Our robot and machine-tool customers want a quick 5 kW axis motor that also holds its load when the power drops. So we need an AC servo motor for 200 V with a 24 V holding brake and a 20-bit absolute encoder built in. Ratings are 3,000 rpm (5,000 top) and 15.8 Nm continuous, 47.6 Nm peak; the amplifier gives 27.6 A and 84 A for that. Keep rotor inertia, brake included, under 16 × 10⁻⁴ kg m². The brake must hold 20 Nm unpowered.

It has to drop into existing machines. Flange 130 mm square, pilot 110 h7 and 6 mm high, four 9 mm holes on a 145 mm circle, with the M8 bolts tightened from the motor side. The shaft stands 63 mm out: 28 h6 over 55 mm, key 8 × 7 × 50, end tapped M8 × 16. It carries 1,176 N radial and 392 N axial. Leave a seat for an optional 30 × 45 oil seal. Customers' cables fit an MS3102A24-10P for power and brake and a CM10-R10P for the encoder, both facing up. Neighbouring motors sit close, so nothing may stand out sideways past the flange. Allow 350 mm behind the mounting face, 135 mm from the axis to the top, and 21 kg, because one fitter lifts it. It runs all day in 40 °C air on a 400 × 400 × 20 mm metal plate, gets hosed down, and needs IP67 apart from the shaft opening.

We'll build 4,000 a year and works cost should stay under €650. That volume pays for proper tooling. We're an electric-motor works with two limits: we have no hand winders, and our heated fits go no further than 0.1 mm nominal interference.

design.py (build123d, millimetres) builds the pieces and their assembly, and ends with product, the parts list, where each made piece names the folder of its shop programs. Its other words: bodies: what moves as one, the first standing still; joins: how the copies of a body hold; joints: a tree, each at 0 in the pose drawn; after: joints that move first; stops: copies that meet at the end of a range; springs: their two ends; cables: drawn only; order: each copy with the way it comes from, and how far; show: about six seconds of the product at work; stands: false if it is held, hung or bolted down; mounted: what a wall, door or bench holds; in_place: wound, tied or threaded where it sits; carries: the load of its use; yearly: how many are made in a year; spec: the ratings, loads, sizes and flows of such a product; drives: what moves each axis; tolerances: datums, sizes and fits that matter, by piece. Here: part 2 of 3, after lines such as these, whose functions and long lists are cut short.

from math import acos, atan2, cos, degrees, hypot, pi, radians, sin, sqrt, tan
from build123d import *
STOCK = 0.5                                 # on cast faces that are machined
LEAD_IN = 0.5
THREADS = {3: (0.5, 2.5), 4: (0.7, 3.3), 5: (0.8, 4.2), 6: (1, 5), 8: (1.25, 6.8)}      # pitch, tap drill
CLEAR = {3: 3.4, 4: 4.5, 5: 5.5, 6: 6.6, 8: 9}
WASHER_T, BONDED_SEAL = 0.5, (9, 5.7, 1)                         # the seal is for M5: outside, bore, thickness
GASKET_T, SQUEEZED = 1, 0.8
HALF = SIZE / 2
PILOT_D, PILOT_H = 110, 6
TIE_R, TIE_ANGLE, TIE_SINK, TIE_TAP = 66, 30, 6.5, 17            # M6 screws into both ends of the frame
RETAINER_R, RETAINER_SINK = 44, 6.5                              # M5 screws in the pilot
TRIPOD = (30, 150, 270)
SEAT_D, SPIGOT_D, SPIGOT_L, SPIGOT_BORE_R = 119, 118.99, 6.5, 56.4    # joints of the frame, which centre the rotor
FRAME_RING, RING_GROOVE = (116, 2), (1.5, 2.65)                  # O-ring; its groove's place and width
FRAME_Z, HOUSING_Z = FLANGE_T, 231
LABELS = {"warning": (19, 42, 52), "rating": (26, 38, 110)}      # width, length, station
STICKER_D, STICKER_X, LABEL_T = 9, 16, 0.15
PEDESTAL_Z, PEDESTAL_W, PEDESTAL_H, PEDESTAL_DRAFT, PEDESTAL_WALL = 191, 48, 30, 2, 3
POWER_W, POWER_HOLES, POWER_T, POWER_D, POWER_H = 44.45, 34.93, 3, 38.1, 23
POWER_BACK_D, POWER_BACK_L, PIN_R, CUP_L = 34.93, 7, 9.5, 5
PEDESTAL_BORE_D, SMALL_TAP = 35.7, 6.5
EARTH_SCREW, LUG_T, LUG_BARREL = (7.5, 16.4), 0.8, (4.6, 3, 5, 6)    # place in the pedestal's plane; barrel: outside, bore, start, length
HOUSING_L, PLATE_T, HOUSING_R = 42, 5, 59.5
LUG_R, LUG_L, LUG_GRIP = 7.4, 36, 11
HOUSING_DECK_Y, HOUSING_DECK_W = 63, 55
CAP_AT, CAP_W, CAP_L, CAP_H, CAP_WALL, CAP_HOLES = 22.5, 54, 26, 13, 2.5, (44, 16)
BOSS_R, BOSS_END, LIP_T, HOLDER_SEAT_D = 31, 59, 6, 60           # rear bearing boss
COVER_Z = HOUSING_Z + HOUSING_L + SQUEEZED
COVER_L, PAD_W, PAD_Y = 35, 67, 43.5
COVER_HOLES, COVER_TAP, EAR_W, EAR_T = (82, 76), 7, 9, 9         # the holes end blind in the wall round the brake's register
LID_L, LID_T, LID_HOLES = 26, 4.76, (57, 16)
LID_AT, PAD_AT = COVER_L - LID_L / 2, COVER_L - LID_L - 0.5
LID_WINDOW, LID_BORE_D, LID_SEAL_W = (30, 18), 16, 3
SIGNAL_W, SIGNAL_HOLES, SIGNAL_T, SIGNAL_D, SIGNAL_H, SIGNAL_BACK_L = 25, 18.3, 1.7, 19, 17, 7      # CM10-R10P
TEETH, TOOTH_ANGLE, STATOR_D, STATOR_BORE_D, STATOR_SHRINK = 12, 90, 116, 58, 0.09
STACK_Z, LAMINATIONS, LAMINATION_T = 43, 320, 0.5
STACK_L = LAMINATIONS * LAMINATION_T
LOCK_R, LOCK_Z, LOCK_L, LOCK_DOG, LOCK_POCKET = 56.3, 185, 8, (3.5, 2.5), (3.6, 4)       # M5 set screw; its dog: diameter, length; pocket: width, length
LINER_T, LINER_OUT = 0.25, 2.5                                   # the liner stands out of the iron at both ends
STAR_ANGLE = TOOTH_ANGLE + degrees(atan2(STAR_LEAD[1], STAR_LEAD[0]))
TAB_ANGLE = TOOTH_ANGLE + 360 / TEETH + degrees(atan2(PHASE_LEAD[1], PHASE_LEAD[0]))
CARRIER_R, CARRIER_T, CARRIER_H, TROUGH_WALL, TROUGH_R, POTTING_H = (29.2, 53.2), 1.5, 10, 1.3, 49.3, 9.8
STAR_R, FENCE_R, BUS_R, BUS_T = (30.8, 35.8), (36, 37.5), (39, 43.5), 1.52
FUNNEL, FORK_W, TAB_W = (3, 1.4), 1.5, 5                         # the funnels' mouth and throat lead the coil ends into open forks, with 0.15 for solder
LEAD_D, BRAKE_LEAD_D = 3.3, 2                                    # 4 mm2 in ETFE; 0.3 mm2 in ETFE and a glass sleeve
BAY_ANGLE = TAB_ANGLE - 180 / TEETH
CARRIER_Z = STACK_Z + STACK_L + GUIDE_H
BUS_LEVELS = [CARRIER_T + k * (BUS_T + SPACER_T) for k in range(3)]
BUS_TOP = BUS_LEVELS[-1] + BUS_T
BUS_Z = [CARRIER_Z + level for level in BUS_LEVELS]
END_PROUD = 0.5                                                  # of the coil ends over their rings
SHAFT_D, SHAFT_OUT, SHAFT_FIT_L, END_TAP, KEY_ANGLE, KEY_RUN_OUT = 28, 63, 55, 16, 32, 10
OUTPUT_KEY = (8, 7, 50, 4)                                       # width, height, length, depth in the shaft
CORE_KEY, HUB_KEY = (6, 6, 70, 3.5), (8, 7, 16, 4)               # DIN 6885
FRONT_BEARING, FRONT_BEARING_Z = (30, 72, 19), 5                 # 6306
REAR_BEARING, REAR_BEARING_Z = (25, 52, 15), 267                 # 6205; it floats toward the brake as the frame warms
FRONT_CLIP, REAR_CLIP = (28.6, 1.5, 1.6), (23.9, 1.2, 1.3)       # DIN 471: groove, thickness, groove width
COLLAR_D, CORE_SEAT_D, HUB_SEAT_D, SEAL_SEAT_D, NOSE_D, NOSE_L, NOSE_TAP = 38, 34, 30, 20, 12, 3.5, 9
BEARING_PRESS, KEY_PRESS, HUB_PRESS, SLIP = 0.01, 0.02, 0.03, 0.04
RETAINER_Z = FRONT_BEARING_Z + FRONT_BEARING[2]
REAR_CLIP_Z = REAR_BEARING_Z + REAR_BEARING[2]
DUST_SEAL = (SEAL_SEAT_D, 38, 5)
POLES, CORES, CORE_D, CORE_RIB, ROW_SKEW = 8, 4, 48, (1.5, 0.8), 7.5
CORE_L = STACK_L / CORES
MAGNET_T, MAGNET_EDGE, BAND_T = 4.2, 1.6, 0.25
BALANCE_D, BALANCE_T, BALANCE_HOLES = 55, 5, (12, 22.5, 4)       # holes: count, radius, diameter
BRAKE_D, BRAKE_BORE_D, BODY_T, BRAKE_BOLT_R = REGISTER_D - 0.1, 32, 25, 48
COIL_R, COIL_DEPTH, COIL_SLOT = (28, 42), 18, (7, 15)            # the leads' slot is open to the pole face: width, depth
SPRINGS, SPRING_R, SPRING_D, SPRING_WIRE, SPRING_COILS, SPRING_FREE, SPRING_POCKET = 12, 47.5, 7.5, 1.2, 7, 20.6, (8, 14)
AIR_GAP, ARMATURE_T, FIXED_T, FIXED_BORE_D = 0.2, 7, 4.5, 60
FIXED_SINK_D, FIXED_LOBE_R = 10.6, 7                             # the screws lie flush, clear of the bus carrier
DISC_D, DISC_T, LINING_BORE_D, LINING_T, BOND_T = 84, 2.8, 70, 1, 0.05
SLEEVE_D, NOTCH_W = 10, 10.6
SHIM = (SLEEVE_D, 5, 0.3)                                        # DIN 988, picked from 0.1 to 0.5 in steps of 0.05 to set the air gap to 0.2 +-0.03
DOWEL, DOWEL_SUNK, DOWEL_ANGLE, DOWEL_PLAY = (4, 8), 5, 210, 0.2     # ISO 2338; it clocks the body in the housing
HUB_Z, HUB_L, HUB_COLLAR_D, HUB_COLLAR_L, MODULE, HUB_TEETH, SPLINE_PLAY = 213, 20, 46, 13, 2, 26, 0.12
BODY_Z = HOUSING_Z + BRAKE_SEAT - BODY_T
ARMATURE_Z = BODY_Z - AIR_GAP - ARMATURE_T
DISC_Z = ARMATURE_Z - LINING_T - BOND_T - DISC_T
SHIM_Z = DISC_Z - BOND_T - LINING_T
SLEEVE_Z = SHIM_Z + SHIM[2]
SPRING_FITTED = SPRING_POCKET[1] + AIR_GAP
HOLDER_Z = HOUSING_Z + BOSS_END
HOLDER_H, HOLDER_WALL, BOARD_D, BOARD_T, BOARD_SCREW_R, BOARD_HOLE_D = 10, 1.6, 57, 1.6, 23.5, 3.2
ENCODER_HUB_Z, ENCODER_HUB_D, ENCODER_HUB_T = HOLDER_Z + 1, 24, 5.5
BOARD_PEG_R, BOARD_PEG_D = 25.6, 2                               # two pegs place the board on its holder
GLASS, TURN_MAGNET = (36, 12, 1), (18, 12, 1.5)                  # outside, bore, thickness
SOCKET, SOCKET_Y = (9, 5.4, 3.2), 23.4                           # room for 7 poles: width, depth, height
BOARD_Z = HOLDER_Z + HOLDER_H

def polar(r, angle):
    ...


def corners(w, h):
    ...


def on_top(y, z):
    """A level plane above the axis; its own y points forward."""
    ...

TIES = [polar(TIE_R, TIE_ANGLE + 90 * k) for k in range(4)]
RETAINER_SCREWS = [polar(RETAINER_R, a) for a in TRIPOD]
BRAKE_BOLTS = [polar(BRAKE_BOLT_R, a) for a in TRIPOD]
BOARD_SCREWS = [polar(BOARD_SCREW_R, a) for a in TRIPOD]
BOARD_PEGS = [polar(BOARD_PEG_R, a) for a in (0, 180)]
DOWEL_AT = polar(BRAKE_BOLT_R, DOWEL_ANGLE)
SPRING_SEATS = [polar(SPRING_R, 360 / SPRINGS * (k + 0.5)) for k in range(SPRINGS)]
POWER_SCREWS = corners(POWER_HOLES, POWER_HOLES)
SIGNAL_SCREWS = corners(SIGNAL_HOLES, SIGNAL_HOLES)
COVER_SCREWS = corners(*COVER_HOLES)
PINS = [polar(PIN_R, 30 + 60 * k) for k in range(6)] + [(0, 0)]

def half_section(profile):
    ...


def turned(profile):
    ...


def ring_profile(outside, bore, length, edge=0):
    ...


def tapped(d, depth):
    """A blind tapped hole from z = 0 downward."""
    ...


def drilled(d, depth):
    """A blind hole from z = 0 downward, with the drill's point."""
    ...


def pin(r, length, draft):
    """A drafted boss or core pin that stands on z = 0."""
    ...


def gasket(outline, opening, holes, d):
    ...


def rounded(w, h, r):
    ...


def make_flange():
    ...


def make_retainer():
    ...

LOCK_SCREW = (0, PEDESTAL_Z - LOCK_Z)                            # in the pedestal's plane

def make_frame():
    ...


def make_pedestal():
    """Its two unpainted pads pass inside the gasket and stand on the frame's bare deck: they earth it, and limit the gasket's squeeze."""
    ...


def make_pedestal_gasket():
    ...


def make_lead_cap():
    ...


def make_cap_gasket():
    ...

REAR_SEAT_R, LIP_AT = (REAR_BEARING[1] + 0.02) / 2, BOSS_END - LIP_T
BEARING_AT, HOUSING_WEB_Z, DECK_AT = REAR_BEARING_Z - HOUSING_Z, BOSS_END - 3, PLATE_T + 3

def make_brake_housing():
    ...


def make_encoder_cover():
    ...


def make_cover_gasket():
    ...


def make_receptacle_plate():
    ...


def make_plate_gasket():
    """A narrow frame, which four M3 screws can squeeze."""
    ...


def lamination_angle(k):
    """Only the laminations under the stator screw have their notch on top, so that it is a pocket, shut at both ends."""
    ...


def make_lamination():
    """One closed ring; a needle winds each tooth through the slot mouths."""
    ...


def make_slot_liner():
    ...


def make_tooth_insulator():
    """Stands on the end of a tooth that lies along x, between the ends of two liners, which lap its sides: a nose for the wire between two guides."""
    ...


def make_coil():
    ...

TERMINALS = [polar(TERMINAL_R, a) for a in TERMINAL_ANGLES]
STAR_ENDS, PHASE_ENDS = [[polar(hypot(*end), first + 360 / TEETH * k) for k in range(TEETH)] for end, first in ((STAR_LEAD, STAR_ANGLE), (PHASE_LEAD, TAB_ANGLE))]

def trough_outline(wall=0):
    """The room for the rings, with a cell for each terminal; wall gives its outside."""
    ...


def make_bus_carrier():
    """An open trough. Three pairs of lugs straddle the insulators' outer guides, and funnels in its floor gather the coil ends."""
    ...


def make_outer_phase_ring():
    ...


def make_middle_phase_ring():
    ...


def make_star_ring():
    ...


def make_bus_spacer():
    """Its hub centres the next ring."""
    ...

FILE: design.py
def bus_rings():
    """The phase rings as they lie in the carrier; the last is the first turned over."""
    outer = make_outer_phase_ring()
    return [Location((0, 0, BUS_LEVELS[0]), TAB_ANGLE) * outer, Location((0, 0, BUS_LEVELS[1]), TAB_ANGLE + 360 / TEETH) * make_middle_phase_ring(),
            Location((0, 0, BUS_TOP), 2 * BAY_ANGLE - TAB_ANGLE) * Rot(180, 0, 0) * outer]


def make_bus_potting():
    """Epoxy fills the trough until it covers the last bare copper."""
    with BuildPart() as potting:
        with BuildSketch(Plane.XY.offset(CARRIER_T)):
            add(trough_outline())
            Circle(CARRIER_R[0] + TROUGH_WALL, mode=Mode.SUBTRACT)
        extrude(amount=POTTING_H - CARRIER_T)
        add(turned([(CARRIER_R[0], 0), (BUS_R[1] - 0.1, 0), (BUS_R[1] - 0.1, BUS_TOP), (FENCE_R[0], BUS_TOP), (FENCE_R[0], CARRIER_T + BUS_T),
                    (CARRIER_R[0], CARRIER_T + BUS_T)]), mode=Mode.SUBTRACT)
        with Locations([(0, 0, level + BUS_T) for level in BUS_LEVELS[:2]]):
            add(make_bus_spacer(), mode=Mode.SUBTRACT)
        add(bus_rings(), mode=Mode.SUBTRACT)
        for places, d, top in [(STAR_ENDS, FUNNEL[1] + 0.1, CARRIER_T + BUS_T + END_PROUD), (PHASE_ENDS, FUNNEL[1] + 0.1, BUS_TOP + END_PROUD),
                               *[([terminal], LEAD_D + 0.1, level + BUS_T) for terminal, level in zip(TERMINALS, BUS_LEVELS)]]:
            with Locations(places):
                Cylinder(d / 2, top, align=(Align.CENTER, Align.CENTER, Align.MIN), mode=Mode.SUBTRACT)
    return potting.part


# ---------------------------------------------------------------- Rotor
# Diameter and end of each step, from the output end
SHAFT_STEPS = [(SHAFT_D, SHAFT_FIT_L - SHAFT_OUT), (FRONT_BEARING[0] + BEARING_PRESS, RETAINER_Z), (COLLAR_D, STACK_Z - BALANCE_T),
               (CORE_SEAT_D - SLIP, HUB_Z), (HUB_SEAT_D + HUB_PRESS, REAR_BEARING_Z), (REAR_BEARING[0] + BEARING_PRESS, REAR_CLIP_Z + 3),
               (SEAL_SEAT_D, ENCODER_HUB_Z), (NOSE_D + HUB_PRESS, ENCODER_HUB_Z + NOSE_L)]
SHAFT_END = SHAFT_STEPS[-1][1]
SHAFT_GROOVES = [(FRONT_CLIP[0], FRONT_BEARING_Z - FRONT_CLIP[2], FRONT_CLIP[2]), (REAR_CLIP[0], REAR_CLIP_Z, REAR_CLIP[2])]
# Key and the station of its middle; the output keyway runs out through the shaft's end
KEYWAYS = [(OUTPUT_KEY, OUTPUT_KEY[2] / 2 - SHAFT_OUT + 0.5, SHAFT_D), (CORE_KEY, STACK_Z + CORE_L, CORE_SEAT_D),
           (CORE_KEY, STACK_Z + 3 * CORE_L, CORE_SEAT_D), (HUB_KEY, HUB_Z + HUB_L / 2, HUB_SEAT_D)]
END_SINK = {8: 9, 4: 5}                                          # 60 degree centres at the tapped ends


def shaft_profile():
    """The outside, with a chamfer on the outer corner of each step."""
    profile = [(SHAFT_D / 2 - 1, -SHAFT_OUT), (SHAFT_D / 2, 1 - SHAFT_OUT)]
    for (d, z), (next_d, _) in zip(SHAFT_STEPS, SHAFT_STEPS[1:] + [(0, 0)]):
        r, next_r = d / 2, next_d / 2
        if next_r > r:
            profile += [(r, z), (next_r - 0.3, z), (next_r, z + 0.3)]
        else:
            profile += [(r, z - LEAD_IN), (r - LEAD_IN, z), (next_r, z)]
    return profile[:-1]


def key_seat(key, z, d):
    """The floor of a keyway, facing +x."""
    return Plane((d / 2 - key[3], 0, z), x_dir=(0, 0, 1), z_dir=(1, 0, 0))


def make_shaft():
    with BuildPart() as shaft:
        revolve(half_section([(0, -SHAFT_OUT), *shaft_profile(), (0, SHAFT_END)]), Axis.Z)
        for d, z, width in SHAFT_GROOVES:
            with Locations((0, 0, z)):
                add(turned(ring_profile(d + 4, d, width)), mode=Mode.SUBTRACT)
        for key, z, d in KEYWAYS:
            run_out = KEY_RUN_OUT if key is OUTPUT_KEY else 0
            with BuildSketch(key_seat(key, z - run_out / 2, d)):
                SlotOverall(key[2] + run_out, key[0] - KEY_PRESS)
            extrude(amount=key[1], mode=Mode.SUBTRACT)
        for end, d, depth in ((Location((0, 0, -SHAFT_OUT), (180, 0, 0)), 8, END_TAP), (Pos(0, 0, SHAFT_END), 4, NOSE_TAP)):
            with Locations(end):
                add(tapped(d, depth), mode=Mode.SUBTRACT)
                add(turned([(0, 0), (END_SINK[d] / 2, 0), (0, -END_SINK[d] / 2 / tan(radians(30)))]), mode=Mode.SUBTRACT)
    return shaft.part


def keyway_top(key, d):
    return d / 2 + key[1] - key[3] + 0.3


def keyed_bore(key, d, stock=0):
    with BuildSketch() as bore:
        Circle(d / 2 - stock)
        Rectangle(keyway_top(key, d), key[0] + SLIP, align=(Align.MIN, Align.CENTER))
    return bore.sketch


def core_outline():
    """The ribs stand half the skew beside the keyway, so that a core turned end for end carries the second row."""
    with BuildSketch() as outline:
        Circle(CORE_D / 2)
        with PolarLocations(CORE_D / 2, POLES, ROW_SKEW / 2):
            RectangleRounded(2 * CORE_RIB[1], CORE_RIB[0], 0.3)
    return outline.sketch


def make_rotor_core():
    with BuildPart() as core:
        with BuildSketch():
            add(core_outline())
            add(keyed_bore(CORE_KEY, CORE_SEAT_D), mode=Mode.SUBTRACT)
        extrude(amount=CORE_L / 2, both=True)
    return core.part


def make_magnet():
    """Crowned: the outer arc is tighter than the inner one."""
    r = CORE_D / 2 + 0.03
    half = 180 / POLES - degrees((CORE_RIB[0] / 2 + 0.1) / r)
    with BuildPart() as magnet:
        with BuildSketch():
            with BuildLine():
                ThreePointArc(polar(r, -half), (r, 0), polar(r, half))
                Line(polar(r, half), polar(r + MAGNET_EDGE, half))
                ThreePointArc(polar(r + MAGNET_EDGE, half), (CORE_D / 2 + MAGNET_T, 0), polar(r + MAGNET_EDGE, -half))
                Line(polar(r + MAGNET_EDGE, -half), polar(r, -half))
            make_face()
        extrude(amount=CORE_L - 0.1, both=True)
    return magnet.part


def make_magnet_band():
    bore = CORE_D + 2 * MAGNET_T
    return turned(ring_profile(bore + 2 * BAND_T, bore, STACK_L))


BALANCE_PROFILE = ring_profile(BALANCE_D, CORE_SEAT_D, BALANCE_T, LEAD_IN)


def make_balance_ring():
    count, r, d = BALANCE_HOLES
    with BuildPart() as ring:
        revolve(half_section(BALANCE_PROFILE), Axis.Z)
        with PolarLocations(r, count):
            Hole(d / 2)
    return ring.part


# ---------------------------------------------------------------- Brake
def involute_teeth(root_r, tip_r, play):
    """The hub's teeth, one of them on +x, each flank grown by play."""
    pitch_r = MODULE * HUB_TEETH / 2
    base_r = pitch_r * cos(radians(20))
    involute = lambda r: tan(acos(base_r / r)) - acos(base_r / r)
    half = lambda r: degrees(pi / 2 / HUB_TEETH + play / pitch_r + involute(pitch_r) - involute(max(r, base_r)))
    flank = [max(base_r, root_r + 0.1), pitch_r, tip_r]
    with BuildSketch() as teeth:
        with BuildLine():
            for k in range(HUB_TEETH):
                at = 360 / HUB_TEETH * k
                for side in (-1, 1):
                    Line(polar(root_r, at + side * half(root_r)), polar(flank[0], at + side * half(flank[0])))
                    ThreePointArc(*[polar(r, at + side * half(r)) for r in flank])
                Line(polar(tip_r, at - half(tip_r)), polar(tip_r, at + half(tip_r)))
                Line(polar(root_r, at + half(root_r)), polar(root_r, at + 360 / HUB_TEETH - half(root_r)))
        make_face()
    return teeth.sketch


HUB_TIP_R = MODULE * (HUB_TEETH + 2) / 2
SPLINE_BORE_R = HUB_TIP_R - 1.85 * MODULE
HUB_PROFILE = [(HUB_SEAT_D / 2, 0.8), (HUB_SEAT_D / 2 + 0.8, 0), (HUB_COLLAR_D / 2 - LEAD_IN, 0), (HUB_COLLAR_D / 2, LEAD_IN), (HUB_COLLAR_D / 2, HUB_COLLAR_L),
               (HUB_TIP_R, HUB_COLLAR_L), (HUB_TIP_R, HUB_L - 0.8), (HUB_TIP_R - 0.8, HUB_L), (HUB_SEAT_D / 2 + LEAD_IN, HUB_L), (HUB_SEAT_D / 2, HUB_L - LEAD_IN)]
BODY_PROFILE = ring_profile(BRAKE_D, BRAKE_BORE_D, BODY_T, LEAD_IN)
SLEEVE_PROFILE = ring_profile(SLEEVE_D, 5.3, BODY_Z - SLEEVE_Z, 0.2)


def make_brake_hub():
    with BuildPart() as hub:
        extrude(involute_teeth(HUB_TIP_R - 2.25 * MODULE, HUB_TIP_R + 0.05, 0), amount=HUB_L)
        revolve(half_section(HUB_PROFILE), Axis.Z, mode=Mode.INTERSECT)
        extrude(keyed_bore(HUB_KEY, HUB_SEAT_D, STOCK), amount=HUB_L, mode=Mode.SUBTRACT)
    return hub.part


def disc_spline():
    return involute_teeth(SPLINE_BORE_R, HUB_TIP_R + 0.4, SPLINE_PLAY)


def make_brake_disc():
    with BuildPart() as disc:
        with BuildSketch():
            Circle(DISC_D / 2)
            add(disc_spline(), mode=Mode.SUBTRACT)
        extrude(amount=DISC_T)
    return disc.part


def make_lining():
    return turned(ring_profile(DISC_D, LINING_BORE_D, LINING_T))


def make_brake_body():
    """The pole face is at z = 0."""
    with BuildPart() as body:
        revolve(half_section(BODY_PROFILE), Axis.Z)
        add(turned(ring_profile(2 * COIL_R[1], 2 * COIL_R[0], COIL_DEPTH)), mode=Mode.SUBTRACT)
        with Locations(SPRING_SEATS):
            Hole(SPRING_POCKET[0] / 2, SPRING_POCKET[1])
        with Locations(BRAKE_BOLTS):
            Hole(5 / 2)
        with Locations((0, sum(COIL_R) / 2)):
            Box(COIL_SLOT[0], BRAKE_D / 2, COIL_SLOT[1], align=(Align.CENTER, Align.MIN, Align.MIN), mode=Mode.SUBTRACT)
        with Locations((*DOWEL_AT, BODY_T)):
            add(drilled(DOWEL[0] - KEY_PRESS, DOWEL_SUNK + 1), mode=Mode.SUBTRACT)
    return body.part


def make_brake_coil():
    with BuildPart() as coil:
        with Locations((0, 0, LEAD_IN)):
            add(turned(ring_profile(2 * COIL_R[1] - 0.2, 2 * COIL_R[0] + 0.2, COIL_DEPTH - LEAD_IN, 0.5)))
    return coil.part


def make_armature():
    with BuildPart() as armature:
        with BuildSketch():
            Circle(BRAKE_D / 2)
            Circle(BRAKE_BORE_D / 2, mode=Mode.SUBTRACT)
            with PolarLocations(BRAKE_BOLT_R + 5, 3, TRIPOD[0]):     # it slides on the sleeves, which take the torque
                SlotCenterToCenter(10, NOTCH_W, mode=Mode.SUBTRACT)
        extrude(amount=ARMATURE_T)
    return armature.part


def make_fixed_plate():
    with BuildPart() as plate:
        with BuildSketch():
            Circle(BRAKE_D / 2)
            with Locations(BRAKE_BOLTS):
                Circle(FIXED_LOBE_R)
            Circle(FIXED_BORE_D / 2, mode=Mode.SUBTRACT)
        extrude(amount=FIXED_T)
        with Locations([(x, y, FIXED_T) for x, y in BRAKE_BOLTS]):
            CounterSinkHole(CLEAR[5] / 2, FIXED_SINK_D / 2, counter_sink_angle=90)
    return plate.part


def make_brake_sleeve():
    return turned(SLEEVE_PROFILE)


def make_brake_spring():
    return turned(ring_profile(SPRING_D, SPRING_D - 2 * SPRING_WIRE, SPRING_FITTED))


# ---------------------------------------------------------------- Encoder
ENCODER_HUB_END = ENCODER_HUB_T + GLASS[2] + TURN_MAGNET[2]
ENCODER_HUB_OUTSIDE = [(ENCODER_HUB_D / 2 - 0.3, 0), (ENCODER_HUB_D / 2, 0.3), (ENCODER_HUB_D / 2, ENCODER_HUB_T), ((GLASS[1] - 0.1) / 2, ENCODER_HUB_T),
                       ((GLASS[1] - 0.1) / 2, ENCODER_HUB_END - 0.3), ((GLASS[1] - 0.1) / 2 - 0.3, ENCODER_HUB_END)]
ENCODER_HUB_SOCKET = [(NOSE_D / 2 + 0.3, 0), (NOSE_D / 2, 0.3), (NOSE_D / 2, NOSE_L + 0.3), (CLEAR[4] / 2, NOSE_L + 0.3)]
ENCODER_HUB_SINK_D, ENCODER_SCREW_SEAT = 8.2, 6


def make_encoder_hub():
    """Pressed on the shaft's ground nose. The play round its spigot is the room for trueing the disc."""
    sink = [(ENCODER_HUB_SINK_D / 2, ENCODER_HUB_END), (ENCODER_HUB_SINK_D / 2, ENCODER_SCREW_SEAT), (CLEAR[4] / 2, ENCODER_SCREW_SEAT)]
    return turned(ENCODER_HUB_OUTSIDE + sink + ENCODER_HUB_SOCKET[::-1])


def make_board_holder():
    """A skirt centres it on the bearing boss; the wall shuts stray light and dust out."""
    skirt, wall, t, peg = HOLDER_SEAT_D / 2 + 0.1, BOARD_D / 2, HOLDER_WALL, BOARD_PEG_D / 2 - 0.05
    with BuildPart() as holder:
        revolve(half_section([(19, 0), (skirt, 0), (skirt + 0.1, -2), (skirt + t - 0.1, -2), (skirt + t, 0), (skirt + t - 0.05, t), (wall, t),
                              (wall - 0.15, HOLDER_H), (wall - t + 0.15, HOLDER_H), (wall - t, t), (19.05, t)]), Axis.Z)
        for angle in TRIPOD:
            with BuildSketch(Plane.XY.offset(t)):
                with Locations(polar(BOARD_SCREW_R, angle)):
                    Circle(3.3)
                with Locations(Location(polar(BOARD_SCREW_R + 3, angle), angle)):
                    Rectangle(2.5, 3.5)
            extrude(amount=HOLDER_H - t, taper=1)
        with Locations([(x, y, t) for x, y in BOARD_PEGS]):
            add(pin(BOARD_PEG_D / 2 + 0.8, HOLDER_H - t, 1))
        with Locations([(x, y, HOLDER_H) for x, y in BOARD_PEGS]):
            add(turned([(0, 0), (peg, 0), (peg, BOARD_T - 0.4), (peg - 0.3, BOARD_T), (0, BOARD_T)]))
        with Locations(BOARD_SCREWS):
            add(pin(CLEAR[3] / 2, HOLDER_H, -1), mode=Mode.SUBTRACT)
    return holder.part


def make_encoder_board():
    with BuildPart() as board:
        with BuildSketch():
            Circle(BOARD_D / 2)
            with Locations(BOARD_SCREWS):
                Circle(BOARD_HOLE_D / 2, mode=Mode.SUBTRACT)
            with Locations(BOARD_PEGS):
                Circle(BOARD_PEG_D / 2, mode=Mode.SUBTRACT)
        extrude(amount=BOARD_T)
    return board.part


def make_encoder_socket():
    """Its mouth looks along +y."""
    with BuildPart() as socket:
        Box(*SOCKET, align=(Align.CENTER, Align.CENTER, Align.MIN))
        with Locations((0, 0.8, SOCKET[2] / 2)):
            Box(SOCKET[0] - 1.2, SOCKET[1], SOCKET[2] - 1, mode=Mode.SUBTRACT)
    return socket.part


def make_encoder_plug():
    with BuildPart() as plug:
        with Locations((0, 0.8, SOCKET[2] / 2)):
            Box(SOCKET[0] - 1.2 + 0.04, SOCKET[1], SOCKET[2] - 1)
        with Locations((0, SOCKET[1] / 2 + 0.9, SOCKET[2] / 2)):
            Box(SOCKET[0], 1.6, SOCKET[2] - 0.2)
    return plug.part


# ---------------------------------------------------------------- Bought parts
def socket_screw(d, length):
    """ISO 4762."""
    head, key = {4: (7, 3), 5: (8.5, 4), 6: (10, 5)}[d]
    with BuildPart() as screw:
        revolve(half_section([(0, -length), (0.4 * d, -length), (d / 2, 0.1 * d - length), (d / 2, 0), (head / 2, 0), (head / 2, 0.9 * d), (head / 2 - 0.1 * d, d), (0, d)]), Axis.Z)
        with BuildSketch(Plane.XY.offset(d)):
            RegularPolygon(key / 2, 6, major_radius=False)
        extrude(amount=-0.55 * d, mode=Mode.SUBTRACT)
    return screw.part


def button_screw(d, length):
    """ISO 7380."""
    head, high, key = {4: (7.6, 2.2, 2.5)}[d]
    with BuildPart() as screw:
        revolve(half_section([(0, -length), (0.4 * d, -length), (d / 2, 0.1 * d - length), (d / 2, 0), (head / 2, 0), (head / 2, 0.15 * high),
                              (0.4 * head, 0.6 * high), (0.22 * head, high), (0, high)]), Axis.Z)
        with BuildSketch(Plane.XY.offset(high)):
            RegularPolygon(key / 2, 6, major_radius=False)
        extrude(amount=-0.6 * high, mode=Mode.SUBTRACT)
    return screw.part


def countersunk_screw(d, length):
    """ISO 10642."""
    head, land, key = {5: (10, 0.3, 3)}[d]
    with BuildPart() as screw:
        revolve(half_section([(0, -length), (0.4 * d, -length), (d / 2, 0.1 * d - length), (d / 2, (d - head) / 2 - land), (head / 2, -land), (head / 2, 0), (0, 0)]), Axis.Z)
        with BuildSketch():
            RegularPolygon(key / 2, 6, major_radius=False)
        extrude(amount=-0.4 * d, mode=Mode.SUBTRACT)
    return screw.part


def pan_screw(d, length):
    """ISO 7045."""
    head, high = {3: (5.6, 2.4), 4: (8, 3.1)}[d]
    with BuildPart() as screw:
        revolve(half_section([(0, -length), (0.4 * d, -length), (d / 2, 0.1 * d - length), (d / 2, 0), (head / 2, 0), (head / 2, 0.45 * high),
                              (0.43 * head, 0.78 * high), (0.28 * head, high), (0, high)]), Axis.Z)
        with BuildSketch(Plane.XY.offset(high)):
            Rectangle(d, 0.22 * d)
            Rectangle(0.22 * d, d)
        extrude(amount=-0.6 * high, mode=Mode.SUBTRACT)
    return screw.part


def set_screw(d, length, dog):
    """ISO 4028."""
    r, neck = dog[0] / 2, dog[1] - length
    with BuildPart() as screw:
        revolve(half_section([(0, -length), (r - 0.4, -length), (r, 0.4 - length), (r, neck), (d / 2, neck + d / 2 - r), (d / 2, 0), (0, 0)]), Axis.Z)
        with BuildSketch():
            RegularPolygon(d / 4, 6, major_radius=False)
        extrude(amount=-0.6 * d, mode=Mode.SUBTRACT)
    return screw.part


def dowel(d, length):
    """ISO 2338."""
    return turned([(0, 0), (d / 2 - 0.2, 0), (d / 2, 0.6), (d / 2, length - 0.6), (d / 2 - 0.2, length), (0, length)])


def o_ring(bore, cord):
    with BuildPart() as ring:
        Torus((bore + cord) / 2, cord / 2)
    return ring.part


def bearing_rings(bore, outside, width):
    """The inner ring, and the outer ring with its balls and seals."""
    inner_d, r = bore + 0.32 * (outside - bore), outside / 2
    inner = turned([(bore / 2, 1), (bore / 2 + 1, 0), (inner_d / 2, 0), (inner_d / 2, width), (bore / 2 + 1, width), (bore / 2, width - 1)])
    lip, rim = inner_d / 2 + 0.05, r - 0.16 * (outside - bore)
    outer = turned([(lip, 0.5), (rim, 0.5), (rim, 0), (r - 1, 0), (r, 1), (r, width - 1), (r - 1, width), (rim, width), (rim, width - 0.5), (lip, width - 0.5)])
    return inner, outer


def circlip(groove, thickness):
    """DIN 471."""
    with BuildPart() as clip:
        with BuildSketch():
            with Locations((0.7, 0)):
                Circle(groove / 2 + 2.6)
            with Locations((-groove / 2 - 2, 2.6), (-groove / 2 - 2, -2.6)):
                Circle(2.2)
                Circle(1, mode=Mode.SUBTRACT)
            Circle(groove / 2, mode=Mode.SUBTRACT)
            Rectangle(groove, 1.2, align=(Align.MAX, Align.CENTER), mode=Mode.SUBTRACT)
        extrude(amount=thickness)
    return clip.part


def parallel_key(key, open_end=False):
    """DIN 6885, lying along x; the output key is square at the shaft's end."""
    width, height, length, _ = key
    with BuildPart() as bar:
        with BuildSketch():
            SlotOverall(length, width)
            if open_end:
                Rectangle(length / 2, width, align=(Align.MAX, Align.CENTER))
        extrude(amount=height)
        chamfer(bar.edges().group_by(Axis.Z)[-1], 0.4)
    return bar.part


def make_wave_spring():
    """Four waves between the rear bearing's outer ring and the lip of its seat."""
    inside, outside, strip, steps = 22, 25.5, 0.5, 48
    rise = LIP_AT - BEARING_AT - REAR_BEARING[2] - strip
    with BuildPart() as spring:
        for first in (0, steps // 2):
            sections = []
            for k in range(first, first + steps // 2 + 1):
                z = rise * (1 - cos(8 * pi * k / steps)) / 2
                sections.append(half_section([(inside, z), (outside, z), (outside, z + strip), (inside, z + strip)]).rotate(Axis.Z, 360 * k / steps))
            loft(sections, ruled=True)
    return spring.part


def make_dust_seal():
    bore, outside, width = DUST_SEAL
    return turned([(bore / 2, 1), (bore / 2 + 1.5, width - 1.2), (outside / 2 - 1.2, width - 1.2), (outside / 2 - 1.2, 0), (outside / 2 - 0.5, 0), (outside / 2, 0.5), (outside / 2, width),
                   (bore / 2 + 1, width), (bore / 2, 2)])


def receptacle(width, holes, flange, shell_d, height, back_d, back_l, pins, pin_d, cup_l):
    """A square-flanged round receptacle with its coupling thread, key, pins and solder cups; z = 0 is under the flange."""
    r = shell_d / 2
    thread = [p for z in range(round(flange) + 4, height - 2) for p in ((r, z), (r - 0.4, z + 0.5))]
    with BuildPart() as shell:
        with BuildSketch():
            RectangleRounded(width, width, 3.5)
            with Locations(holes):
                Circle(CLEAR[3] / 2, mode=Mode.SUBTRACT)
        extrude(amount=flange)
        revolve(half_section([(0, -back_l), (back_d / 2, -back_l), (back_d / 2, flange / 2), (r - 0.5, flange / 2), (r - 0.5, flange + 3), *thread, (r, height - 1),
                              (r - 0.7, height), (r - 2, height), (r - 2, flange + 3), (0, flange + 3)]), Axis.Z)
        with Locations((0, r - 2.4, flange + 3)):
            Box(2, 1.6, height - flange - 4, align=(Align.CENTER, Align.CENTER, Align.MIN))
        with Locations([(x, y, -back_l - cup_l) for x, y in pins]):
            add(turned([(0, 0), (0.7 * pin_d, 0), (0.7 * pin_d, cup_l + 1), (pin_d / 2, cup_l + 1), (pin_d / 2, cup_l + back_l + height - 3),
                        (pin_d / 4, cup_l + back_l + height - 2), (0, cup_l + back_l + height - 2)]))
    return shell.part


def make_power_receptacle():
    return receptacle(POWER_W, POWER_SCREWS, POWER_T, POWER_D, POWER_H, POWER_BACK_D, POWER_BACK_L, PINS, 3.6, CUP_L)


def make_encoder_receptacle():
    pins = [polar(4.4, 40 * k) for k in range(9)] + [(0, 0)]
    return receptacle(SIGNAL_W, SIGNAL_SCREWS, SIGNAL_T, SIGNAL_D, SIGNAL_H, LID_BORE_D - 1, SIGNAL_BACK_L - 2, pins, 1, 2)


def receptacle_gasket(width, holes, bore):
    return gasket(rounded(width, width, 3.5), rounded(bore, bore, bore / 2 - 0.01), holes, CLEAR[3])


def make_earth_lug():
    """A ring tongue whose barrel points along -x."""
    outside, bore, start, length = LUG_BARREL
    with BuildPart() as lug:
        with BuildSketch():
            Circle(4)
            Rectangle(start + 1, bore, align=(Align.MAX, Align.CENTER))
            Circle(4.3 / 2, mode=Mode.SUBTRACT)
        extrude(amount=LUG_T)
        with Locations(Location((-start, 0, outside / 2 + 0.1), (0, -90, 0))):
            add(turned(ring_profile(outside, bore, length)))
    return lug.part


def make_brake_connector():
    with BuildPart() as connector:
        Box(8, 6, 4)
        with Locations((-1, 0, 2.3)):
            Box(5, 2, 0.6)
    return connector.part


def label(width, length, r=1):
    with BuildPart() as film:
        extrude(rounded(width, length, r), amount=LABEL_T)
    return film.part


# ---------------------------------------------------------------- Places
MOTOR = Plane((0, 0, HALF), x_dir=(-1, 0, 0), z_dir=(0, 1, 0)).location
FLIP = Rot(180, 0, 0)


def at(z, angle=0, xy=(0, 0)):
    return MOTOR * Pos(*xy, z) * Rot(0, 0, angle)


def rotor_at(z, angle=0):
    return at(z, KEY_ANGLE + angle)


def top_at(y, z, xy=(0, 0)):
    return MOTOR * on_top(y, z).location * Pos(*xy)


def point(x, y, z):
    return [round(v, 3) for v in (MOTOR * Pos(x, y, z)).position]


GASKET_SINK = (GASKET_T - SQUEEZED) / 2
PEDESTAL_Y = HALF + SQUEEZED
POWER_Y = PEDESTAL_Y + PEDESTAL_H + SQUEEZED
CAP_Y, CAP_Z = HOUSING_DECK_Y + SQUEEZED, HOUSING_Z + CAP_AT
LID_Y, LID_Z = PAD_Y + SQUEEZED, COVER_Z + LID_AT
SIGNAL_Y = LID_Y + LID_T + SQUEEZED
TOOTH_ANGLES = [TOOTH_ANGLE + 360 / TEETH * k for k in range(TEETH)]
MAGNET_ROWS = [(STACK_Z + CORE_L, ROW_SKEW / 2), (STACK_Z + 3 * CORE_L, -ROW_SKEW / 2)]
GROOVE_MIDDLE = RING_GROOVE[0] + RING_GROOVE[1] / 2
CONNECTOR_AT = (-0.5, 68.5, CAP_Z)

if __name__ == "__main__":
    lamination, liner, insulator, coil = make_lamination(), make_slot_liner(), make_tooth_insulator(), make_coil()
    rings, spacer, core, magnet, balance_ring = bus_rings(), make_bus_spacer(), make_rotor_core(), make_magnet(), make_balance_ring()
    lining, sleeve, spring, core_key, frame_ring = make_lining(), make_brake_sleeve(), make_brake_spring(), parallel_key(CORE_KEY), o_ring(*FRAME_RING)
    front_inner, front_outer = bearing_rings(*FRONT_BEARING)
    rear_inner, rear_outer = bearing_rings(*REAR_BEARING)
    washer, bonded_seal = turned(ring_profile(7, 3.2, WASHER_T)), turned(ring_profile(*BONDED_SEAL))
    seats = [rotor_at(0) * key_seat(*keyway).location for keyway in KEYWAYS]
    power_seats = [top_at(POWER_Y + POWER_T, PEDESTAL_Z, xy) for xy in POWER_SCREWS]
    cap_seats = [top_at(CAP_Y + CAP_H, CAP_Z, xy) for xy in corners(*CAP_HOLES)]
    lid_seats = [top_at(LID_Y + LID_T, LID_Z, xy) for xy in corners(*LID_HOLES)]

    signal_seats = [top_at(SIGNAL_Y + SIGNAL_T, LID_Z, xy) for xy in SIGNAL_SCREWS]
    retainer_seats = [at(RETAINER_SINK - PILOT_H, xy=xy) * FLIP for xy in RETAINER_SCREWS]
    brake_seats = [at(HOUSING_Z + HOUSING_L, xy=xy) for xy in BRAKE_BOLTS]
    cover_seats = [at(COVER_Z + EAR_T, xy=xy) for xy in COVER_SCREWS]
    earth_seat = top_at(HALF + LUG_T, PEDESTAL_Z, EARTH_SCREW)
    on_washer, on_seal = Pos(0, 0, WASHER_T), Pos(0, 0, BONDED_SEAL[2])
    assembly = Compound(children=[
        at(FRAME_Z) * make_frame(),  # Frame-1
        at(0) * make_flange(),  # Flange-1
        *[at(z) * frame_ring for z in (FRAME_Z + GROOVE_MIDDLE, HOUSING_Z - GROOVE_MIDDLE)],  # Frame O-ring
        *[at(TIE_SINK, xy=xy) * FLIP * socket_screw(6, 20) for xy in TIES],  # Flange screw
        at(FRONT_BEARING_Z) * front_outer,  # Front bearing outer ring-1
        at(RETAINER_Z) * make_retainer(),  # Bearing retainer-1
        *[seat * on_seal * socket_screw(5, 30) for seat in retainer_seats],  # Retainer screw
        top_at(HALF, LABELS["warning"][2]) * label(*LABELS["warning"][:2]),  # Warning label-1
        top_at(HALF, LABELS["rating"][2]) * label(*LABELS["rating"][:2]),  # Rating label-1
        top_at(HALF, LABELS["warning"][2], (STICKER_X, 0)) * pin(STICKER_D / 2, LABEL_T, 0),  # Test sticker-1
        *[at(STACK_Z + k * LAMINATION_T, lamination_angle(k)) * lamination for k in range(LAMINATIONS)],  # Lamination
        top_at(LOCK_R + LOCK_L, PEDESTAL_Z, LOCK_SCREW) * set_screw(5, LOCK_L, LOCK_DOG),  # Stator screw-1
        *[at(STACK_Z - LINER_OUT, a + 180 / TEETH) * liner for a in TOOTH_ANGLES],  # Slot liner
        *[at(STACK_Z, a) * FLIP * insulator for a in TOOTH_ANGLES],  # Tooth insulator
        *[at(STACK_Z + STACK_L, a) * insulator for a in TOOTH_ANGLES],  # Tooth insulator
        *[at(STACK_Z, a) * coil for a in TOOTH_ANGLES],  # Coil
        at(CARRIER_Z) * make_bus_carrier(),  # Bus carrier-1
        at(BUS_Z[0], STAR_ANGLE) * make_star_ring(),  # Star ring-1
        at(CARRIER_Z) * rings[0],  # Outer phase ring-1
        at(CARRIER_Z) * rings[1],  # Middle phase ring-1
        at(CARRIER_Z) * rings[2],  # Outer phase ring-2
        *[at(z + BUS_T) * spacer for z in BUS_Z[:2]],  # Bus spacer
        at(CARRIER_Z) * make_bus_potting(),  # Bus potting-1
        rotor_at(0) * make_shaft(),  # Shaft-1
        seats[0] * parallel_key(OUTPUT_KEY, open_end=True),  # Output key-1
        *[seat * core_key for seat in seats[1:3]],  # Core key
        seats[3] * parallel_key(HUB_KEY),  # Hub key-1
        *[rotor_at(STACK_Z + (k + 0.5) * CORE_L) * Rot(180 * (k >= CORES / 2), 0, 0) * core for k in range(CORES)],  # Rotor core
        *[rotor_at(z, skew + 360 / POLES * (k + 0.5)) * magnet for z, skew in MAGNET_ROWS for k in range(POLES)],  # Magnet
        rotor_at(STACK_Z) * make_magnet_band(),  # Magnet band-1
        *[rotor_at(z) * balance_ring for z in (STACK_Z - BALANCE_T, STACK_Z + STACK_L)],  # Balance ring
        rotor_at(FRONT_BEARING_Z) * front_inner,  # Front bearing inner ring-1
        rotor_at(FRONT_BEARING_Z - FRONT_CLIP[1]) * circlip(*FRONT_CLIP[:2]),  # Front circlip-1
        rotor_at(REAR_BEARING_Z) * rear_inner,  # Rear bearing inner ring-1
        rotor_at(REAR_CLIP_Z) * circlip(*REAR_CLIP[:2]),  # Rear circlip-1
        rotor_at(HUB_Z) * make_brake_hub(),  # Brake hub-1
        rotor_at(DISC_Z) * make_brake_disc(),  # Brake disc-1
        *[rotor_at(z) * lining for z in (SHIM_Z, ARMATURE_Z - LINING_T)],  # Brake lining
        at(BODY_Z) * make_brake_body(),  # Brake body-1
        at(BODY_Z) * make_brake_coil(),  # Brake coil-1
        *[at(BODY_Z - AIR_GAP, xy=xy) * spring for xy in SPRING_SEATS],  # Brake spring
        at(ARMATURE_Z) * make_armature(),  # Armature-1
        *[at(SLEEVE_Z, xy=xy) * sleeve for xy in BRAKE_BOLTS],  # Brake sleeve
        *[at(SHIM_Z, xy=xy) * turned(ring_profile(*SHIM)) for xy in BRAKE_BOLTS],  # Brake shim
        at(SHIM_Z, 180) * FLIP * make_fixed_plate(),  # Fixed plate-1
        *[at(SHIM_Z - FIXED_T, xy=xy) * FLIP * countersunk_screw(5, 25) for xy in BRAKE_BOLTS],  # Fixed plate screw
        at(BODY_Z + BODY_T - DOWEL_SUNK, xy=DOWEL_AT) * dowel(*DOWEL),  # Brake dowel-1
        at(HOUSING_Z) * make_brake_housing(),  # Brake housing-1
        *[at(HOUSING_Z + LUG_GRIP, xy=xy) * socket_screw(6, 25) for xy in TIES],  # Housing screw
        *[seat * on_seal * socket_screw(5, 16) for seat in brake_seats],  # Brake screw
        at(REAR_BEARING_Z) * rear_outer,  # Rear bearing outer ring-1
        at(REAR_CLIP_Z) * make_wave_spring(),  # Wave spring-1
        at(HOLDER_Z - DUST_SEAL[2]) * make_dust_seal(),  # Dust seal-1
        top_at(CAP_Y - SQUEEZED - GASKET_SINK, CAP_Z) * make_cap_gasket(),  # Cap gasket-1
        top_at(CAP_Y, CAP_Z) * make_lead_cap(),  # Lead cap-1
        *[seat * on_washer * pan_screw(3, 20) for seat in cap_seats],  # Cap screw
        top_at(CONNECTOR_AT[1], CONNECTOR_AT[2], (CONNECTOR_AT[0], 0)) * make_brake_connector(),  # Brake connector-1
        top_at(HALF, PEDESTAL_Z, EARTH_SCREW) * make_earth_lug(),  # Earth lug-1
        earth_seat * turned(ring_profile(8, 4.3, WASHER_T)),  # Earth washer-1
        earth_seat * on_washer * pan_screw(4, 6),  # Earth screw-1
        top_at(HALF - GASKET_SINK, PEDESTAL_Z) * make_pedestal_gasket(),  # Pedestal gasket-1
        top_at(PEDESTAL_Y, PEDESTAL_Z) * make_pedestal(),  # Pedestal-1
        top_at(POWER_Y - SQUEEZED - GASKET_SINK, PEDESTAL_Z) * receptacle_gasket(POWER_W, POWER_SCREWS, PEDESTAL_BORE_D),  # Power receptacle gasket-1
        top_at(POWER_Y, PEDESTAL_Z) * make_power_receptacle(),  # Power receptacle-1
        *[seat * turned(ring_profile(6, 3.2, WASHER_T)) for seat in power_seats],  # Pedestal washer
        *[seat * on_washer * pan_screw(3, 40) for seat in power_seats],  # Pedestal screw
        rotor_at(ENCODER_HUB_Z) * make_encoder_hub(),  # Encoder hub-1
        rotor_at(ENCODER_HUB_Z + ENCODER_HUB_T) * turned(ring_profile(*GLASS)),  # Encoder disc-1
        rotor_at(ENCODER_HUB_Z + ENCODER_HUB_T + GLASS[2]) * turned(ring_profile(*TURN_MAGNET)),  # Turn magnet-1
        rotor_at(ENCODER_HUB_Z + ENCODER_SCREW_SEAT) * button_screw(4, 10),  # Encoder screw-1
        at(HOLDER_Z) * make_board_holder(),  # Board holder-1
        at(BOARD_Z) * make_encoder_board(),  # Encoder board-1
        *[at(BOARD_Z + BOARD_T, xy=xy) * pan_screw(3, 16) for xy in BOARD_SCREWS],  # Board screw
        at(BOARD_Z + BOARD_T, xy=(0, SOCKET_Y)) * make_encoder_socket(),  # Encoder socket-1
        at(BOARD_Z + BOARD_T, xy=(0, SOCKET_Y)) * make_encoder_plug(),  # Encoder plug-1
        at(COVER_Z - SQUEEZED - GASKET_SINK) * make_cover_gasket(),  # Cover gasket-1
        at(COVER_Z) * make_encoder_cover(),  # Encoder cover-1
        *[seat * turned(ring_profile(9, 4.3, WASHER_T)) for seat in cover_seats],  # Cover washer
        *[seat * on_washer * socket_screw(4, 16) for seat in cover_seats],  # Cover screw
        top_at(PAD_Y - GASKET_SINK, LID_Z) * make_plate_gasket(),  # Plate gasket-1
        top_at(LID_Y, LID_Z) * make_receptacle_plate(),  # Receptacle plate-1
        *[seat * on_washer * pan_screw(3, 10) for seat in lid_seats],  # Plate screw
        top_at(SIGNAL_Y - SQUEEZED - GASKET_SINK, LID_Z) * receptacle_gasket(SIGNAL_W, SIGNAL_SCREWS, LID_BORE_D),  # Encoder receptacle gasket-1
        top_at(SIGNAL_Y, LID_Z) * make_encoder_receptacle(),  # Encoder receptacle-1
        *[seat * turned(ring_profile(6, 3.2, WASHER_T)) for seat in signal_seats],  # Sealing washer
        *[seat * on_washer * pan_screw(3, 6) for seat in signal_seats],  # Receptacle screw
        *[seat * bonded_seal for seat in retainer_seats + brake_seats],  # Bonded seal
        *[seat * washer for seat in cap_seats + lid_seats],  # Washer
    ])


# ---------------------------------------------------------------- Leads
# Each lead's pin, the station where it first turns, and the corners of its loop in the pedestal.
# The loops let the receptacle rise 25, which bares its cups for soldering
LOOPS = {"red": (1, 205, [(-13, 73, 201), (-17, 71, 189), (-15, 68, 171), (0, 80, 178)]),
         "white": (0, 201, [(-15, 78, 207), (5, 82, 210), (18, 71, 198), (10, 81, 187)]),
         "blue": (3, 206, [(14, 69, 201), (15, 73, 181), (-7, 70, 176), (-8, 78, 194)]),
         "green": (2, -11, [(-17, 67, 191), (3, 67, 211), (16, 74, 185), (-6, 78, 183)]),
         "yellow": (4, 207, [(12, 70, 206), (-8, 64, 211), (-18, 72, 200), (-3, 77, 197)]),
         "black": (5, 208, [(10, 70, 191), (-3, 70, 178), (-11, 71, 195), (8, 78, 197)])}
BRAKE_LEAD_R, BRAKE_LEAD_ANGLE, BRAKE_LEAD_PITCH = 54.5, BAY_ANGLE - 17, 2.3      # between brake and housing, and beside the terminals' bay; pitch in degrees


def lead(d, colour, *route):
    """A lead along the corners of its route, bent round each at a little over three diameters."""
    route = [Vector(point(*p)) for p in route]
    ways = [(b - a).normalized() for a, b in zip(route, route[1:])]
    through = [(route[0], ways[0])]
    for corner, before, after in zip(route[1:], ways, ways[1:]):
        leg = 3.15 * d * tan(radians(before.get_angle(after)) / 2)
        through += [(corner - before * leg, before), (corner + after * leg, after)]
    through.append((route[-1], ways[-1]))
    return {"d": d, "finish": f"{colour} plastic", "through": [["stator", list(p), list(way)] for p, way in through]}


def cup(k):
    """The solder cup of one of the power receptacle's pins."""
    return PINS[k][0], POWER_Y - POWER_BACK_L - CUP_L, PEDESTAL_Z - PINS[k][1]


def phase_lead(colour, terminal, ring_z):
    k, turn_z, loop = LOOPS[colour]
    return lead(LEAD_D, colour, (*terminal, ring_z), (*terminal, turn_z), *loop, cup(k))


def earth_lead(colour):
    """It has the most slack, and so is the last lead to part."""
    k, turn_x, loop = LOOPS[colour]
    y, z = HALF + LUG_BARREL[0] / 2 + 0.1, PEDESTAL_Z - EARTH_SCREW[1]
    return lead(LEAD_D, colour, (EARTH_SCREW[0] - sum(LUG_BARREL[2:]) + 3, y, z), (turn_x, y, z), *loop, cup(k))


def brake_leads(colour, side):
    """From the coil through its slot to the connector, and from there forward past the brake and the bus carrier."""
    k, turn_z, loop = LOOPS[colour]
    x, y, z = CONNECTOR_AT[0], CONNECTOR_AT[1], CONNECTOR_AT[2] + 1.1 * side
    front, rear = [polar(BRAKE_LEAD_R, BRAKE_LEAD_ANGLE + shift - side * BRAKE_LEAD_PITCH / 2) for shift in (0, 2)]
    return [lead(1.4, colour, (0, COIL_R[1] - 0.1, z), (0, 51, z), (x - 9, 59, z), (x - 9, y, z), (x - 4, y, z)),
            lead(BRAKE_LEAD_D, colour, (x + 4, y, z), (rear[0], y, z), (*rear, z), (*rear, BODY_Z), (*front, SHIM_Z), (*front, turn_z), *loop, cup(k))]


def encoder_lead(colour, side):
    """A twisted pair. One turn round the board holder gives the slack to plug it in."""
    start, end = LID_Z, BOARD_Z + BOARD_T + SOCKET[2] / 2
    loop = [(*polar(33.5 + side, 65 - 25 * k), start + (end - start) * k / 13) for k in range(13)]
    return lead(1.5, colour, (side, SIGNAL_Y - SIGNAL_BACK_L, start), (side, 34.5 + side, start), *loop, (-11.5 - side / 2, 34.5 + side, end), (side, 34.5 + side, end),
                (side, SOCKET_Y + SOCKET[1] / 2 + 1.7, end))


# ---------------------------------------------------------------- Product
FRONT, REAR, UP = [0, -1, 0], [0, 1, 0], [0, 0, 1]
CENTRE = point(0, 0, 0)
PAINT = "#10141c paint"


def copies(name, count, first=1):
    return [f"{name}-{k}" for k in range(first, count + 1)]


def made(name, material, finish, **more):
    return {name: {"folder": name.lower().replace(" ", "_"), "material": material, "finish": finish, **more}}


def bought(name, what, finish, **more):
    return {name: {"bought": what, "finish": finish, **more}}


def put(names, way, travel):
    return {"put": names if isinstance(names, list) else [names], "from": way, "travel": travel}


def fit(d, z, size, **more):
    """The tolerance of a diameter round the piece's axis."""
    return {"at": [0, 0, z], "d": d, "size": size, **more}


def outward(angle):
    x, y = polar(1, KEY_ANGLE + angle)
    return [-x, 0, y]


LAMINATION_STACK, INSULATORS, COILS = copies("Lamination", LAMINATIONS), copies("Tooth insulator", 2 * TEETH), copies("Coil", TEETH)
MAGNETS, ROTOR_CORES, KEYS = copies("Magnet", 2 * POLES), copies("Rotor core", CORES), ["Output key-1", "Hub key-1", *copies("Core key", 2)]
PHASE_OF_COIL = ["Outer phase ring-2", "Outer phase ring-1", "Middle phase ring-1"] * 4
BUS_STACK = ["Star ring-1", "Outer phase ring-1", "Bus spacer-1", "Middle phase ring-1", "Bus spacer-2", "Outer phase ring-2"]
SPIGOT_LANDS = (RING_GROOVE[0] / 2, (sum(RING_GROOVE) + SPIGOT_L) / 2)
FRONT_JOURNAL_Z, REAR_JOURNAL_Z = FRONT_BEARING_Z + FRONT_BEARING[2] / 2, REAR_BEARING_Z + REAR_BEARING[2] / 2

product = {
    "name": "AC servo motor, 5 kW, with holding brake",
    "yearly": 4000,
    "pieces": {
        **made("Flange", "aluminium A380", "aluminium"),
        **made("Frame", "aluminium 6063-T6", PAINT),
        **made("Brake housing", "aluminium A380", PAINT),
        **made("Encoder cover", "aluminium A380", PAINT),
        **made("Pedestal", "aluminium A380", PAINT),
        **made("Lead cap", "aluminium A380", PAINT),
        **made("Receptacle plate", "aluminium 5052-H32", PAINT),
        **made("Bearing retainer", "mild steel S235", "zinc steel"),
        **made("Pedestal gasket", "rubber FKM", "black rubber"),
        **made("Cap gasket", "rubber FKM", "black rubber"),
        **made("Cover gasket", "rubber FKM", "black rubber"),
        **made("Plate gasket", "rubber FKM", "black rubber"),
        **made("Lamination", "electrical steel M400-50A", "steel"),
        **bought("Slot liner", "slot liner of aramid paper 0.25, cut and creased", "#e8e2c8 plastic", material="plastic", grams=2.5, flexible=True),
        **made("Tooth insulator", "PPS-GF40", "#d9d2b8 plastic"),
        **made("Coil", "copper", "copper", flexible=True),
        **made("Bus carrier", "PPS-GF40", "#d9d2b8 plastic"),
        **made("Star ring", "copper", "copper"),
        **made("Outer phase ring", "copper", "copper"),
        **made("Middle phase ring", "copper", "copper"),
        **made("Bus spacer", "PPS-GF40", "#d9d2b8 plastic"),
        **made("Shaft", "steel C45", "steel"),
        **made("Rotor core", "sintered steel", "steel"),
        **made("Balance ring", "stainless steel 303", "stainless steel"),
        **made("Brake hub", "steel C45", "blackened steel"),
        **made("Brake disc", "steel C45", "steel"),
        **made("Brake body", "mild steel S235", "zinc steel"),
        **made("Armature", "mild steel S235", "steel"),
        **made("Fixed plate", "mild steel S235", "steel"),
        **made("Brake sleeve", "stainless steel 303", "stainless steel"),
        **made("Brake spring", "spring steel", "steel"),
        **made("Encoder hub", "aluminium 6061-T6", "aluminium"),
        **made("Board holder", "PBT-GF30", "black plastic"),
        **made("Encoder board", "FR4", "green plastic"),
        **bought("Magnet", "rotor magnet, NdFeB N48SH, crowned arc 80 x 18 x 4.2", "nickel", material="steel", grams=37),
        **bought("Bus potting", "epoxy potting compound, class F", "#3a2a20 plastic", material="plastic", grams=37),
        **bought("Magnet band", "glass-fibre banding tape 0.25, resin-bonded", "#c9b872 plastic", material="plastic", grams=13, flexible=True),
        # Both bearings have FKM seals, C3 clearance and a polyurea grease for 150 C
        **bought("Front bearing outer ring", "ball bearing 6306-2RS2/C3GJN, 30 x 72 x 19", "steel", grams=260),
        **bought("Front bearing inner ring", "ball bearing 6306-2RS2/C3GJN, 30 x 72 x 19", "steel", grams=90),
        **bought("Rear bearing outer ring", "ball bearing 6205-2RS2/C3GJN, 25 x 52 x 15", "steel", grams=95),
        **bought("Rear bearing inner ring", "ball bearing 6205-2RS2/C3GJN, 25 x 52 x 15", "steel", grams=35),
        **bought("Front circlip", "circlip DIN 471 30 x 1.5", "blackened steel", material="spring steel", flexible=True),
        **bought("Rear circlip", "circlip DIN 471 25 x 1.2", "blackened steel", material="spring steel", flexible=True),
        **bought("Wave spring", "wave spring washer 51 x 44 x 0.5 for bearing 6205, free height 3.6, 135 N at 2.3", "blackened steel", material="spring steel", flexible=True),
        **bought("Output key", "parallel key DIN 6885 8 x 7 x 50", "steel", material="steel C45"),
        **bought("Core key", "parallel key DIN 6885 6 x 6 x 70", "steel", material="steel C45"),
        **bought("Hub key", "parallel key DIN 6885 8 x 7 x 16", "steel", material="steel C45"),
        **bought("Brake lining", "friction lining 84 x 70 x 1, resin-bonded, static friction 0.35 to 0.45", "#4a3a30 plastic", material="bakelite", grams=4),
        **bought("Brake coil", "potted brake coil 24 V 20 W", "#8a4a22 plastic", material="copper", grams=320),
        **bought("Brake shim", "shim ring DIN 988 5 x 10 x 0.3", "steel", material="steel"),
        **bought("Brake dowel", "ISO2338 4x8", "steel"),
        **bought("Brake connector", "two-pole plug and socket, keyed, 50 V 3 A, 125 C", "white plastic", material="PBT-GF30", grams=1),
        **bought("Encoder disc", "reflective code disc, chrome on glass, 36 x 12 x 1", "chrome", material="glass", grams=2.3),
        **bought("Turn magnet", "ring magnet 18 x 12 x 1.5, two poles", "nickel", material="steel", grams=1.6),
        **bought("Encoder socket", "board socket, 7 poles, keyed, 125 C, within 9 x 5.4 x 3.2", "white plastic", material="PA6", grams=0.2),
        **bought("Encoder plug", "plug for the board socket, 7 poles, keyed, 125 C", "white plastic", material="PA6", grams=0.2),
        **bought("Power receptacle", "receptacle MS3102A24-10P, 7 pins, 500 V 46 A", "#0c0e12 paint", material="aluminium", grams=75),
        **bought("Encoder receptacle", "receptacle CM10-R10P, 10 pins, 200 V 3 A", "#0c0e12 paint", material="zinc", grams=20),
        **bought("Power receptacle gasket", "flange gasket for shell size 24, FKM", "black rubber", material="rubber FKM"),
        **bought("Encoder receptacle gasket", "flange gasket for CM10, FKM", "black rubber", material="rubber FKM"),
        **bought("Earth lug", "ring terminal M4 for 4 mm2", "tin", material="copper"),
        **bought("Frame O-ring", "ORING 116x2", "black rubber", material="rubber FKM"),
        **bought("Dust seal", "lip seal 20 x 38 x 5, FKM, lip packed with grease", "black rubber", material="rubber FKM"),
        **bought("Warning label", "self-adhesive polyester label 42 x 19, yellow, with hot-surface sign ISO 7010 W017", "#f2c400 plastic", material="PET"),
        **bought("Rating label", "self-adhesive polyester label 38 x 26", "#d6dde4 plastic", material="PET"),
        **bought("Test sticker", "self-adhesive polyester dot 9", "#c4cfd4 plastic", material="PET"),
        **bought("Flange screw", "ISO4762 M6x20", "blackened steel"),
        **bought("Retainer screw", "ISO4762 M5x30", "blackened steel"),
        **bought("Housing screw", "ISO4762 M6x25", "blackened steel"),
        **bought("Brake screw", "ISO4762 M5x16", "blackened steel"),
        **bought("Cover screw", "ISO4762 M4x16", "blackened steel"),
        **bought("Stator screw", "set screw with dog point ISO 4028 M5 x 8", "blackened steel", material="steel",
                 threads=[{"male": True, "d": 5, "pitch": THREADS[5][0], "from": [0, 0, 0], "to": [0, 0, LOCK_DOG[1] - LOCK_L]}]),
        **bought("Fixed plate screw", "ISO10642 M5x25", "zinc steel"),
        **bought("Encoder screw", "ISO7380 M4x10", "zinc steel"),
        **bought("Pedestal screw", "pan head screw DIN 7985 M3 x 40", "zinc steel", material="steel",
                 threads=[{"male": True, "d": 3, "pitch": THREADS[3][0], "from": [0, 0, 0], "to": [0, 0, -40]}]),
        **bought("Cap screw", "ISO7045 M3x20", "zinc steel"),
        **bought("Board screw", "ISO7045 M3x16", "zinc steel"),
        **bought("Plate screw", "ISO7045 M3x10", "zinc steel"),
        **bought("Receptacle screw", "ISO7045 M3x6", "zinc steel"),
        **bought("Earth screw", "ISO7045 M4x6", "zinc steel"),
        **bought("Washer", "ISO7089 M3", "zinc steel"),
        **bought("Cover washer", "DIN137 M4", "blackened steel"),
        **bought("Earth washer", "toothed lock washer DIN 6797 A 4.3", "zinc steel", material="spring steel"),
        **bought("Pedestal washer", "toothed lock washer DIN 6797 A 3.2", "zinc steel", material="spring steel"),
        **bought("Sealing washer", "nylon sealing washer 3.2 x 6 x 0.5", "white plastic", material="PA6"),
        **bought("Bonded seal", "bonded seal washer M5, steel with an FKM lip, 5.7 x 9 x 1", "blackened steel", material="steel"),
    },
    "bodies": {
        "stator": ["Frame-1"],
        "rotor": ["Shaft-1", *KEYS, *ROTOR_CORES, *MAGNETS, "Magnet band-1", *copies("Balance ring", 2),
                  "Front bearing inner ring-1", "Rear bearing inner ring-1", "Front circlip-1", "Rear circlip-1", "Brake hub-1",
                  "Encoder hub-1", "Encoder disc-1", "Turn magnet-1", "Encoder screw-1"],
        "disc": ["Brake disc-1", *copies("Brake lining", 2)],
        "armature": ["Armature-1"],
    },
    "joins": [
        # The laminations' bonding varnish makes them one stack
        *[[a, b, "glue"] for a, b in zip(LAMINATION_STACK, LAMINATION_STACK[1:])],
        # The frame is heated to 170 C and shrunk over the stack, whose sheared edges are wet with epoxy.
        *[[name, "Frame-1", "press"] for name in LAMINATION_STACK[::29]],
        *[[name, "Frame-1", "glue"] for name in LAMINATION_STACK[14::29]],
        # Impregnating varnish
        *[[name, LAMINATION_STACK[0 if k < TEETH else -1], "glue"] for k, name in enumerate(INSULATORS)],
        *[[name, coil, "glue"] for name, coil in zip(copies("Slot liner", TEETH), COILS)],
        *[["Bus carrier-1", name, "glue"] for name in INSULATORS[TEETH:]],
        # The potting sets round rings and spacers
        *[["Bus potting-1", name, "glue"] for name in ("Bus carrier-1", *BUS_STACK)],
        # Coil ends are stripped, and soft-soldered with an iron; the PPS beside them melts at 280 C
        *[["Star ring-1", coil, "solder"] for coil in COILS],
        *[[ring, coil, "solder"] for coil, ring in zip(COILS, PHASE_OF_COIL)],
        *[[name, "Shaft-1", "press"] for name in ["Brake hub-1", "Encoder hub-1", *KEYS, "Front bearing inner ring-1", "Rear bearing inner ring-1"]],
        # Heat-cured epoxy; the cores' keys carry the torque
        *[[name, "Shaft-1", "glue"] for name in [*ROTOR_CORES, *copies("Balance ring", 2)]],
        ["Balance ring-1", ROTOR_CORES[0], "glue"], ["Balance ring-2", ROTOR_CORES[-1], "glue"],
        *[[name, ROTOR_CORES[2 * (k // POLES) + half], "glue"] for k, name in enumerate(MAGNETS) for half in (0, 1)],
        # The band is wound wet over all sixteen magnets and cured on them
        ["Magnet band-1", "Magnet-1", "tie"],
        *[[name, "Brake disc-1", "glue"] for name in copies("Brake lining", 2)],
        ["Brake coil-1", "Brake body-1", "glue"], ["Brake dowel-1", "Brake body-1", "press"],
        ["Encoder disc-1", "Encoder hub-1", "glue"], ["Turn magnet-1", "Encoder hub-1", "glue"],
        ["Encoder socket-1", "Encoder board-1", "solder"], ["Encoder plug-1", "Encoder socket-1", "press"],
        ["Dust seal-1", "Brake housing-1", "press"],
        *[[name, "Frame-1", "glue"] for name in ("Warning label-1", "Rating label-1", "Test sticker-1")],
    ],
    "joints": [
        {"name": "shaft", "type": "hinge", "on": "stator", "moves": "rotor", "at": CENTRE, "axis": REAR, "after": {"brake": AIR_GAP}},
        {"name": "brake", "type": "slide", "on": "stator", "moves": "armature", "at": point(0, 0, ARMATURE_Z), "axis": REAR, "range": [0, AIR_GAP]},
        {"name": "disc float", "type": "slide", "on": "rotor", "moves": "disc", "at": point(0, 0, DISC_Z), "axis": REAR, "range": [0, AIR_GAP], "after": {"brake": AIR_GAP}},
    ],
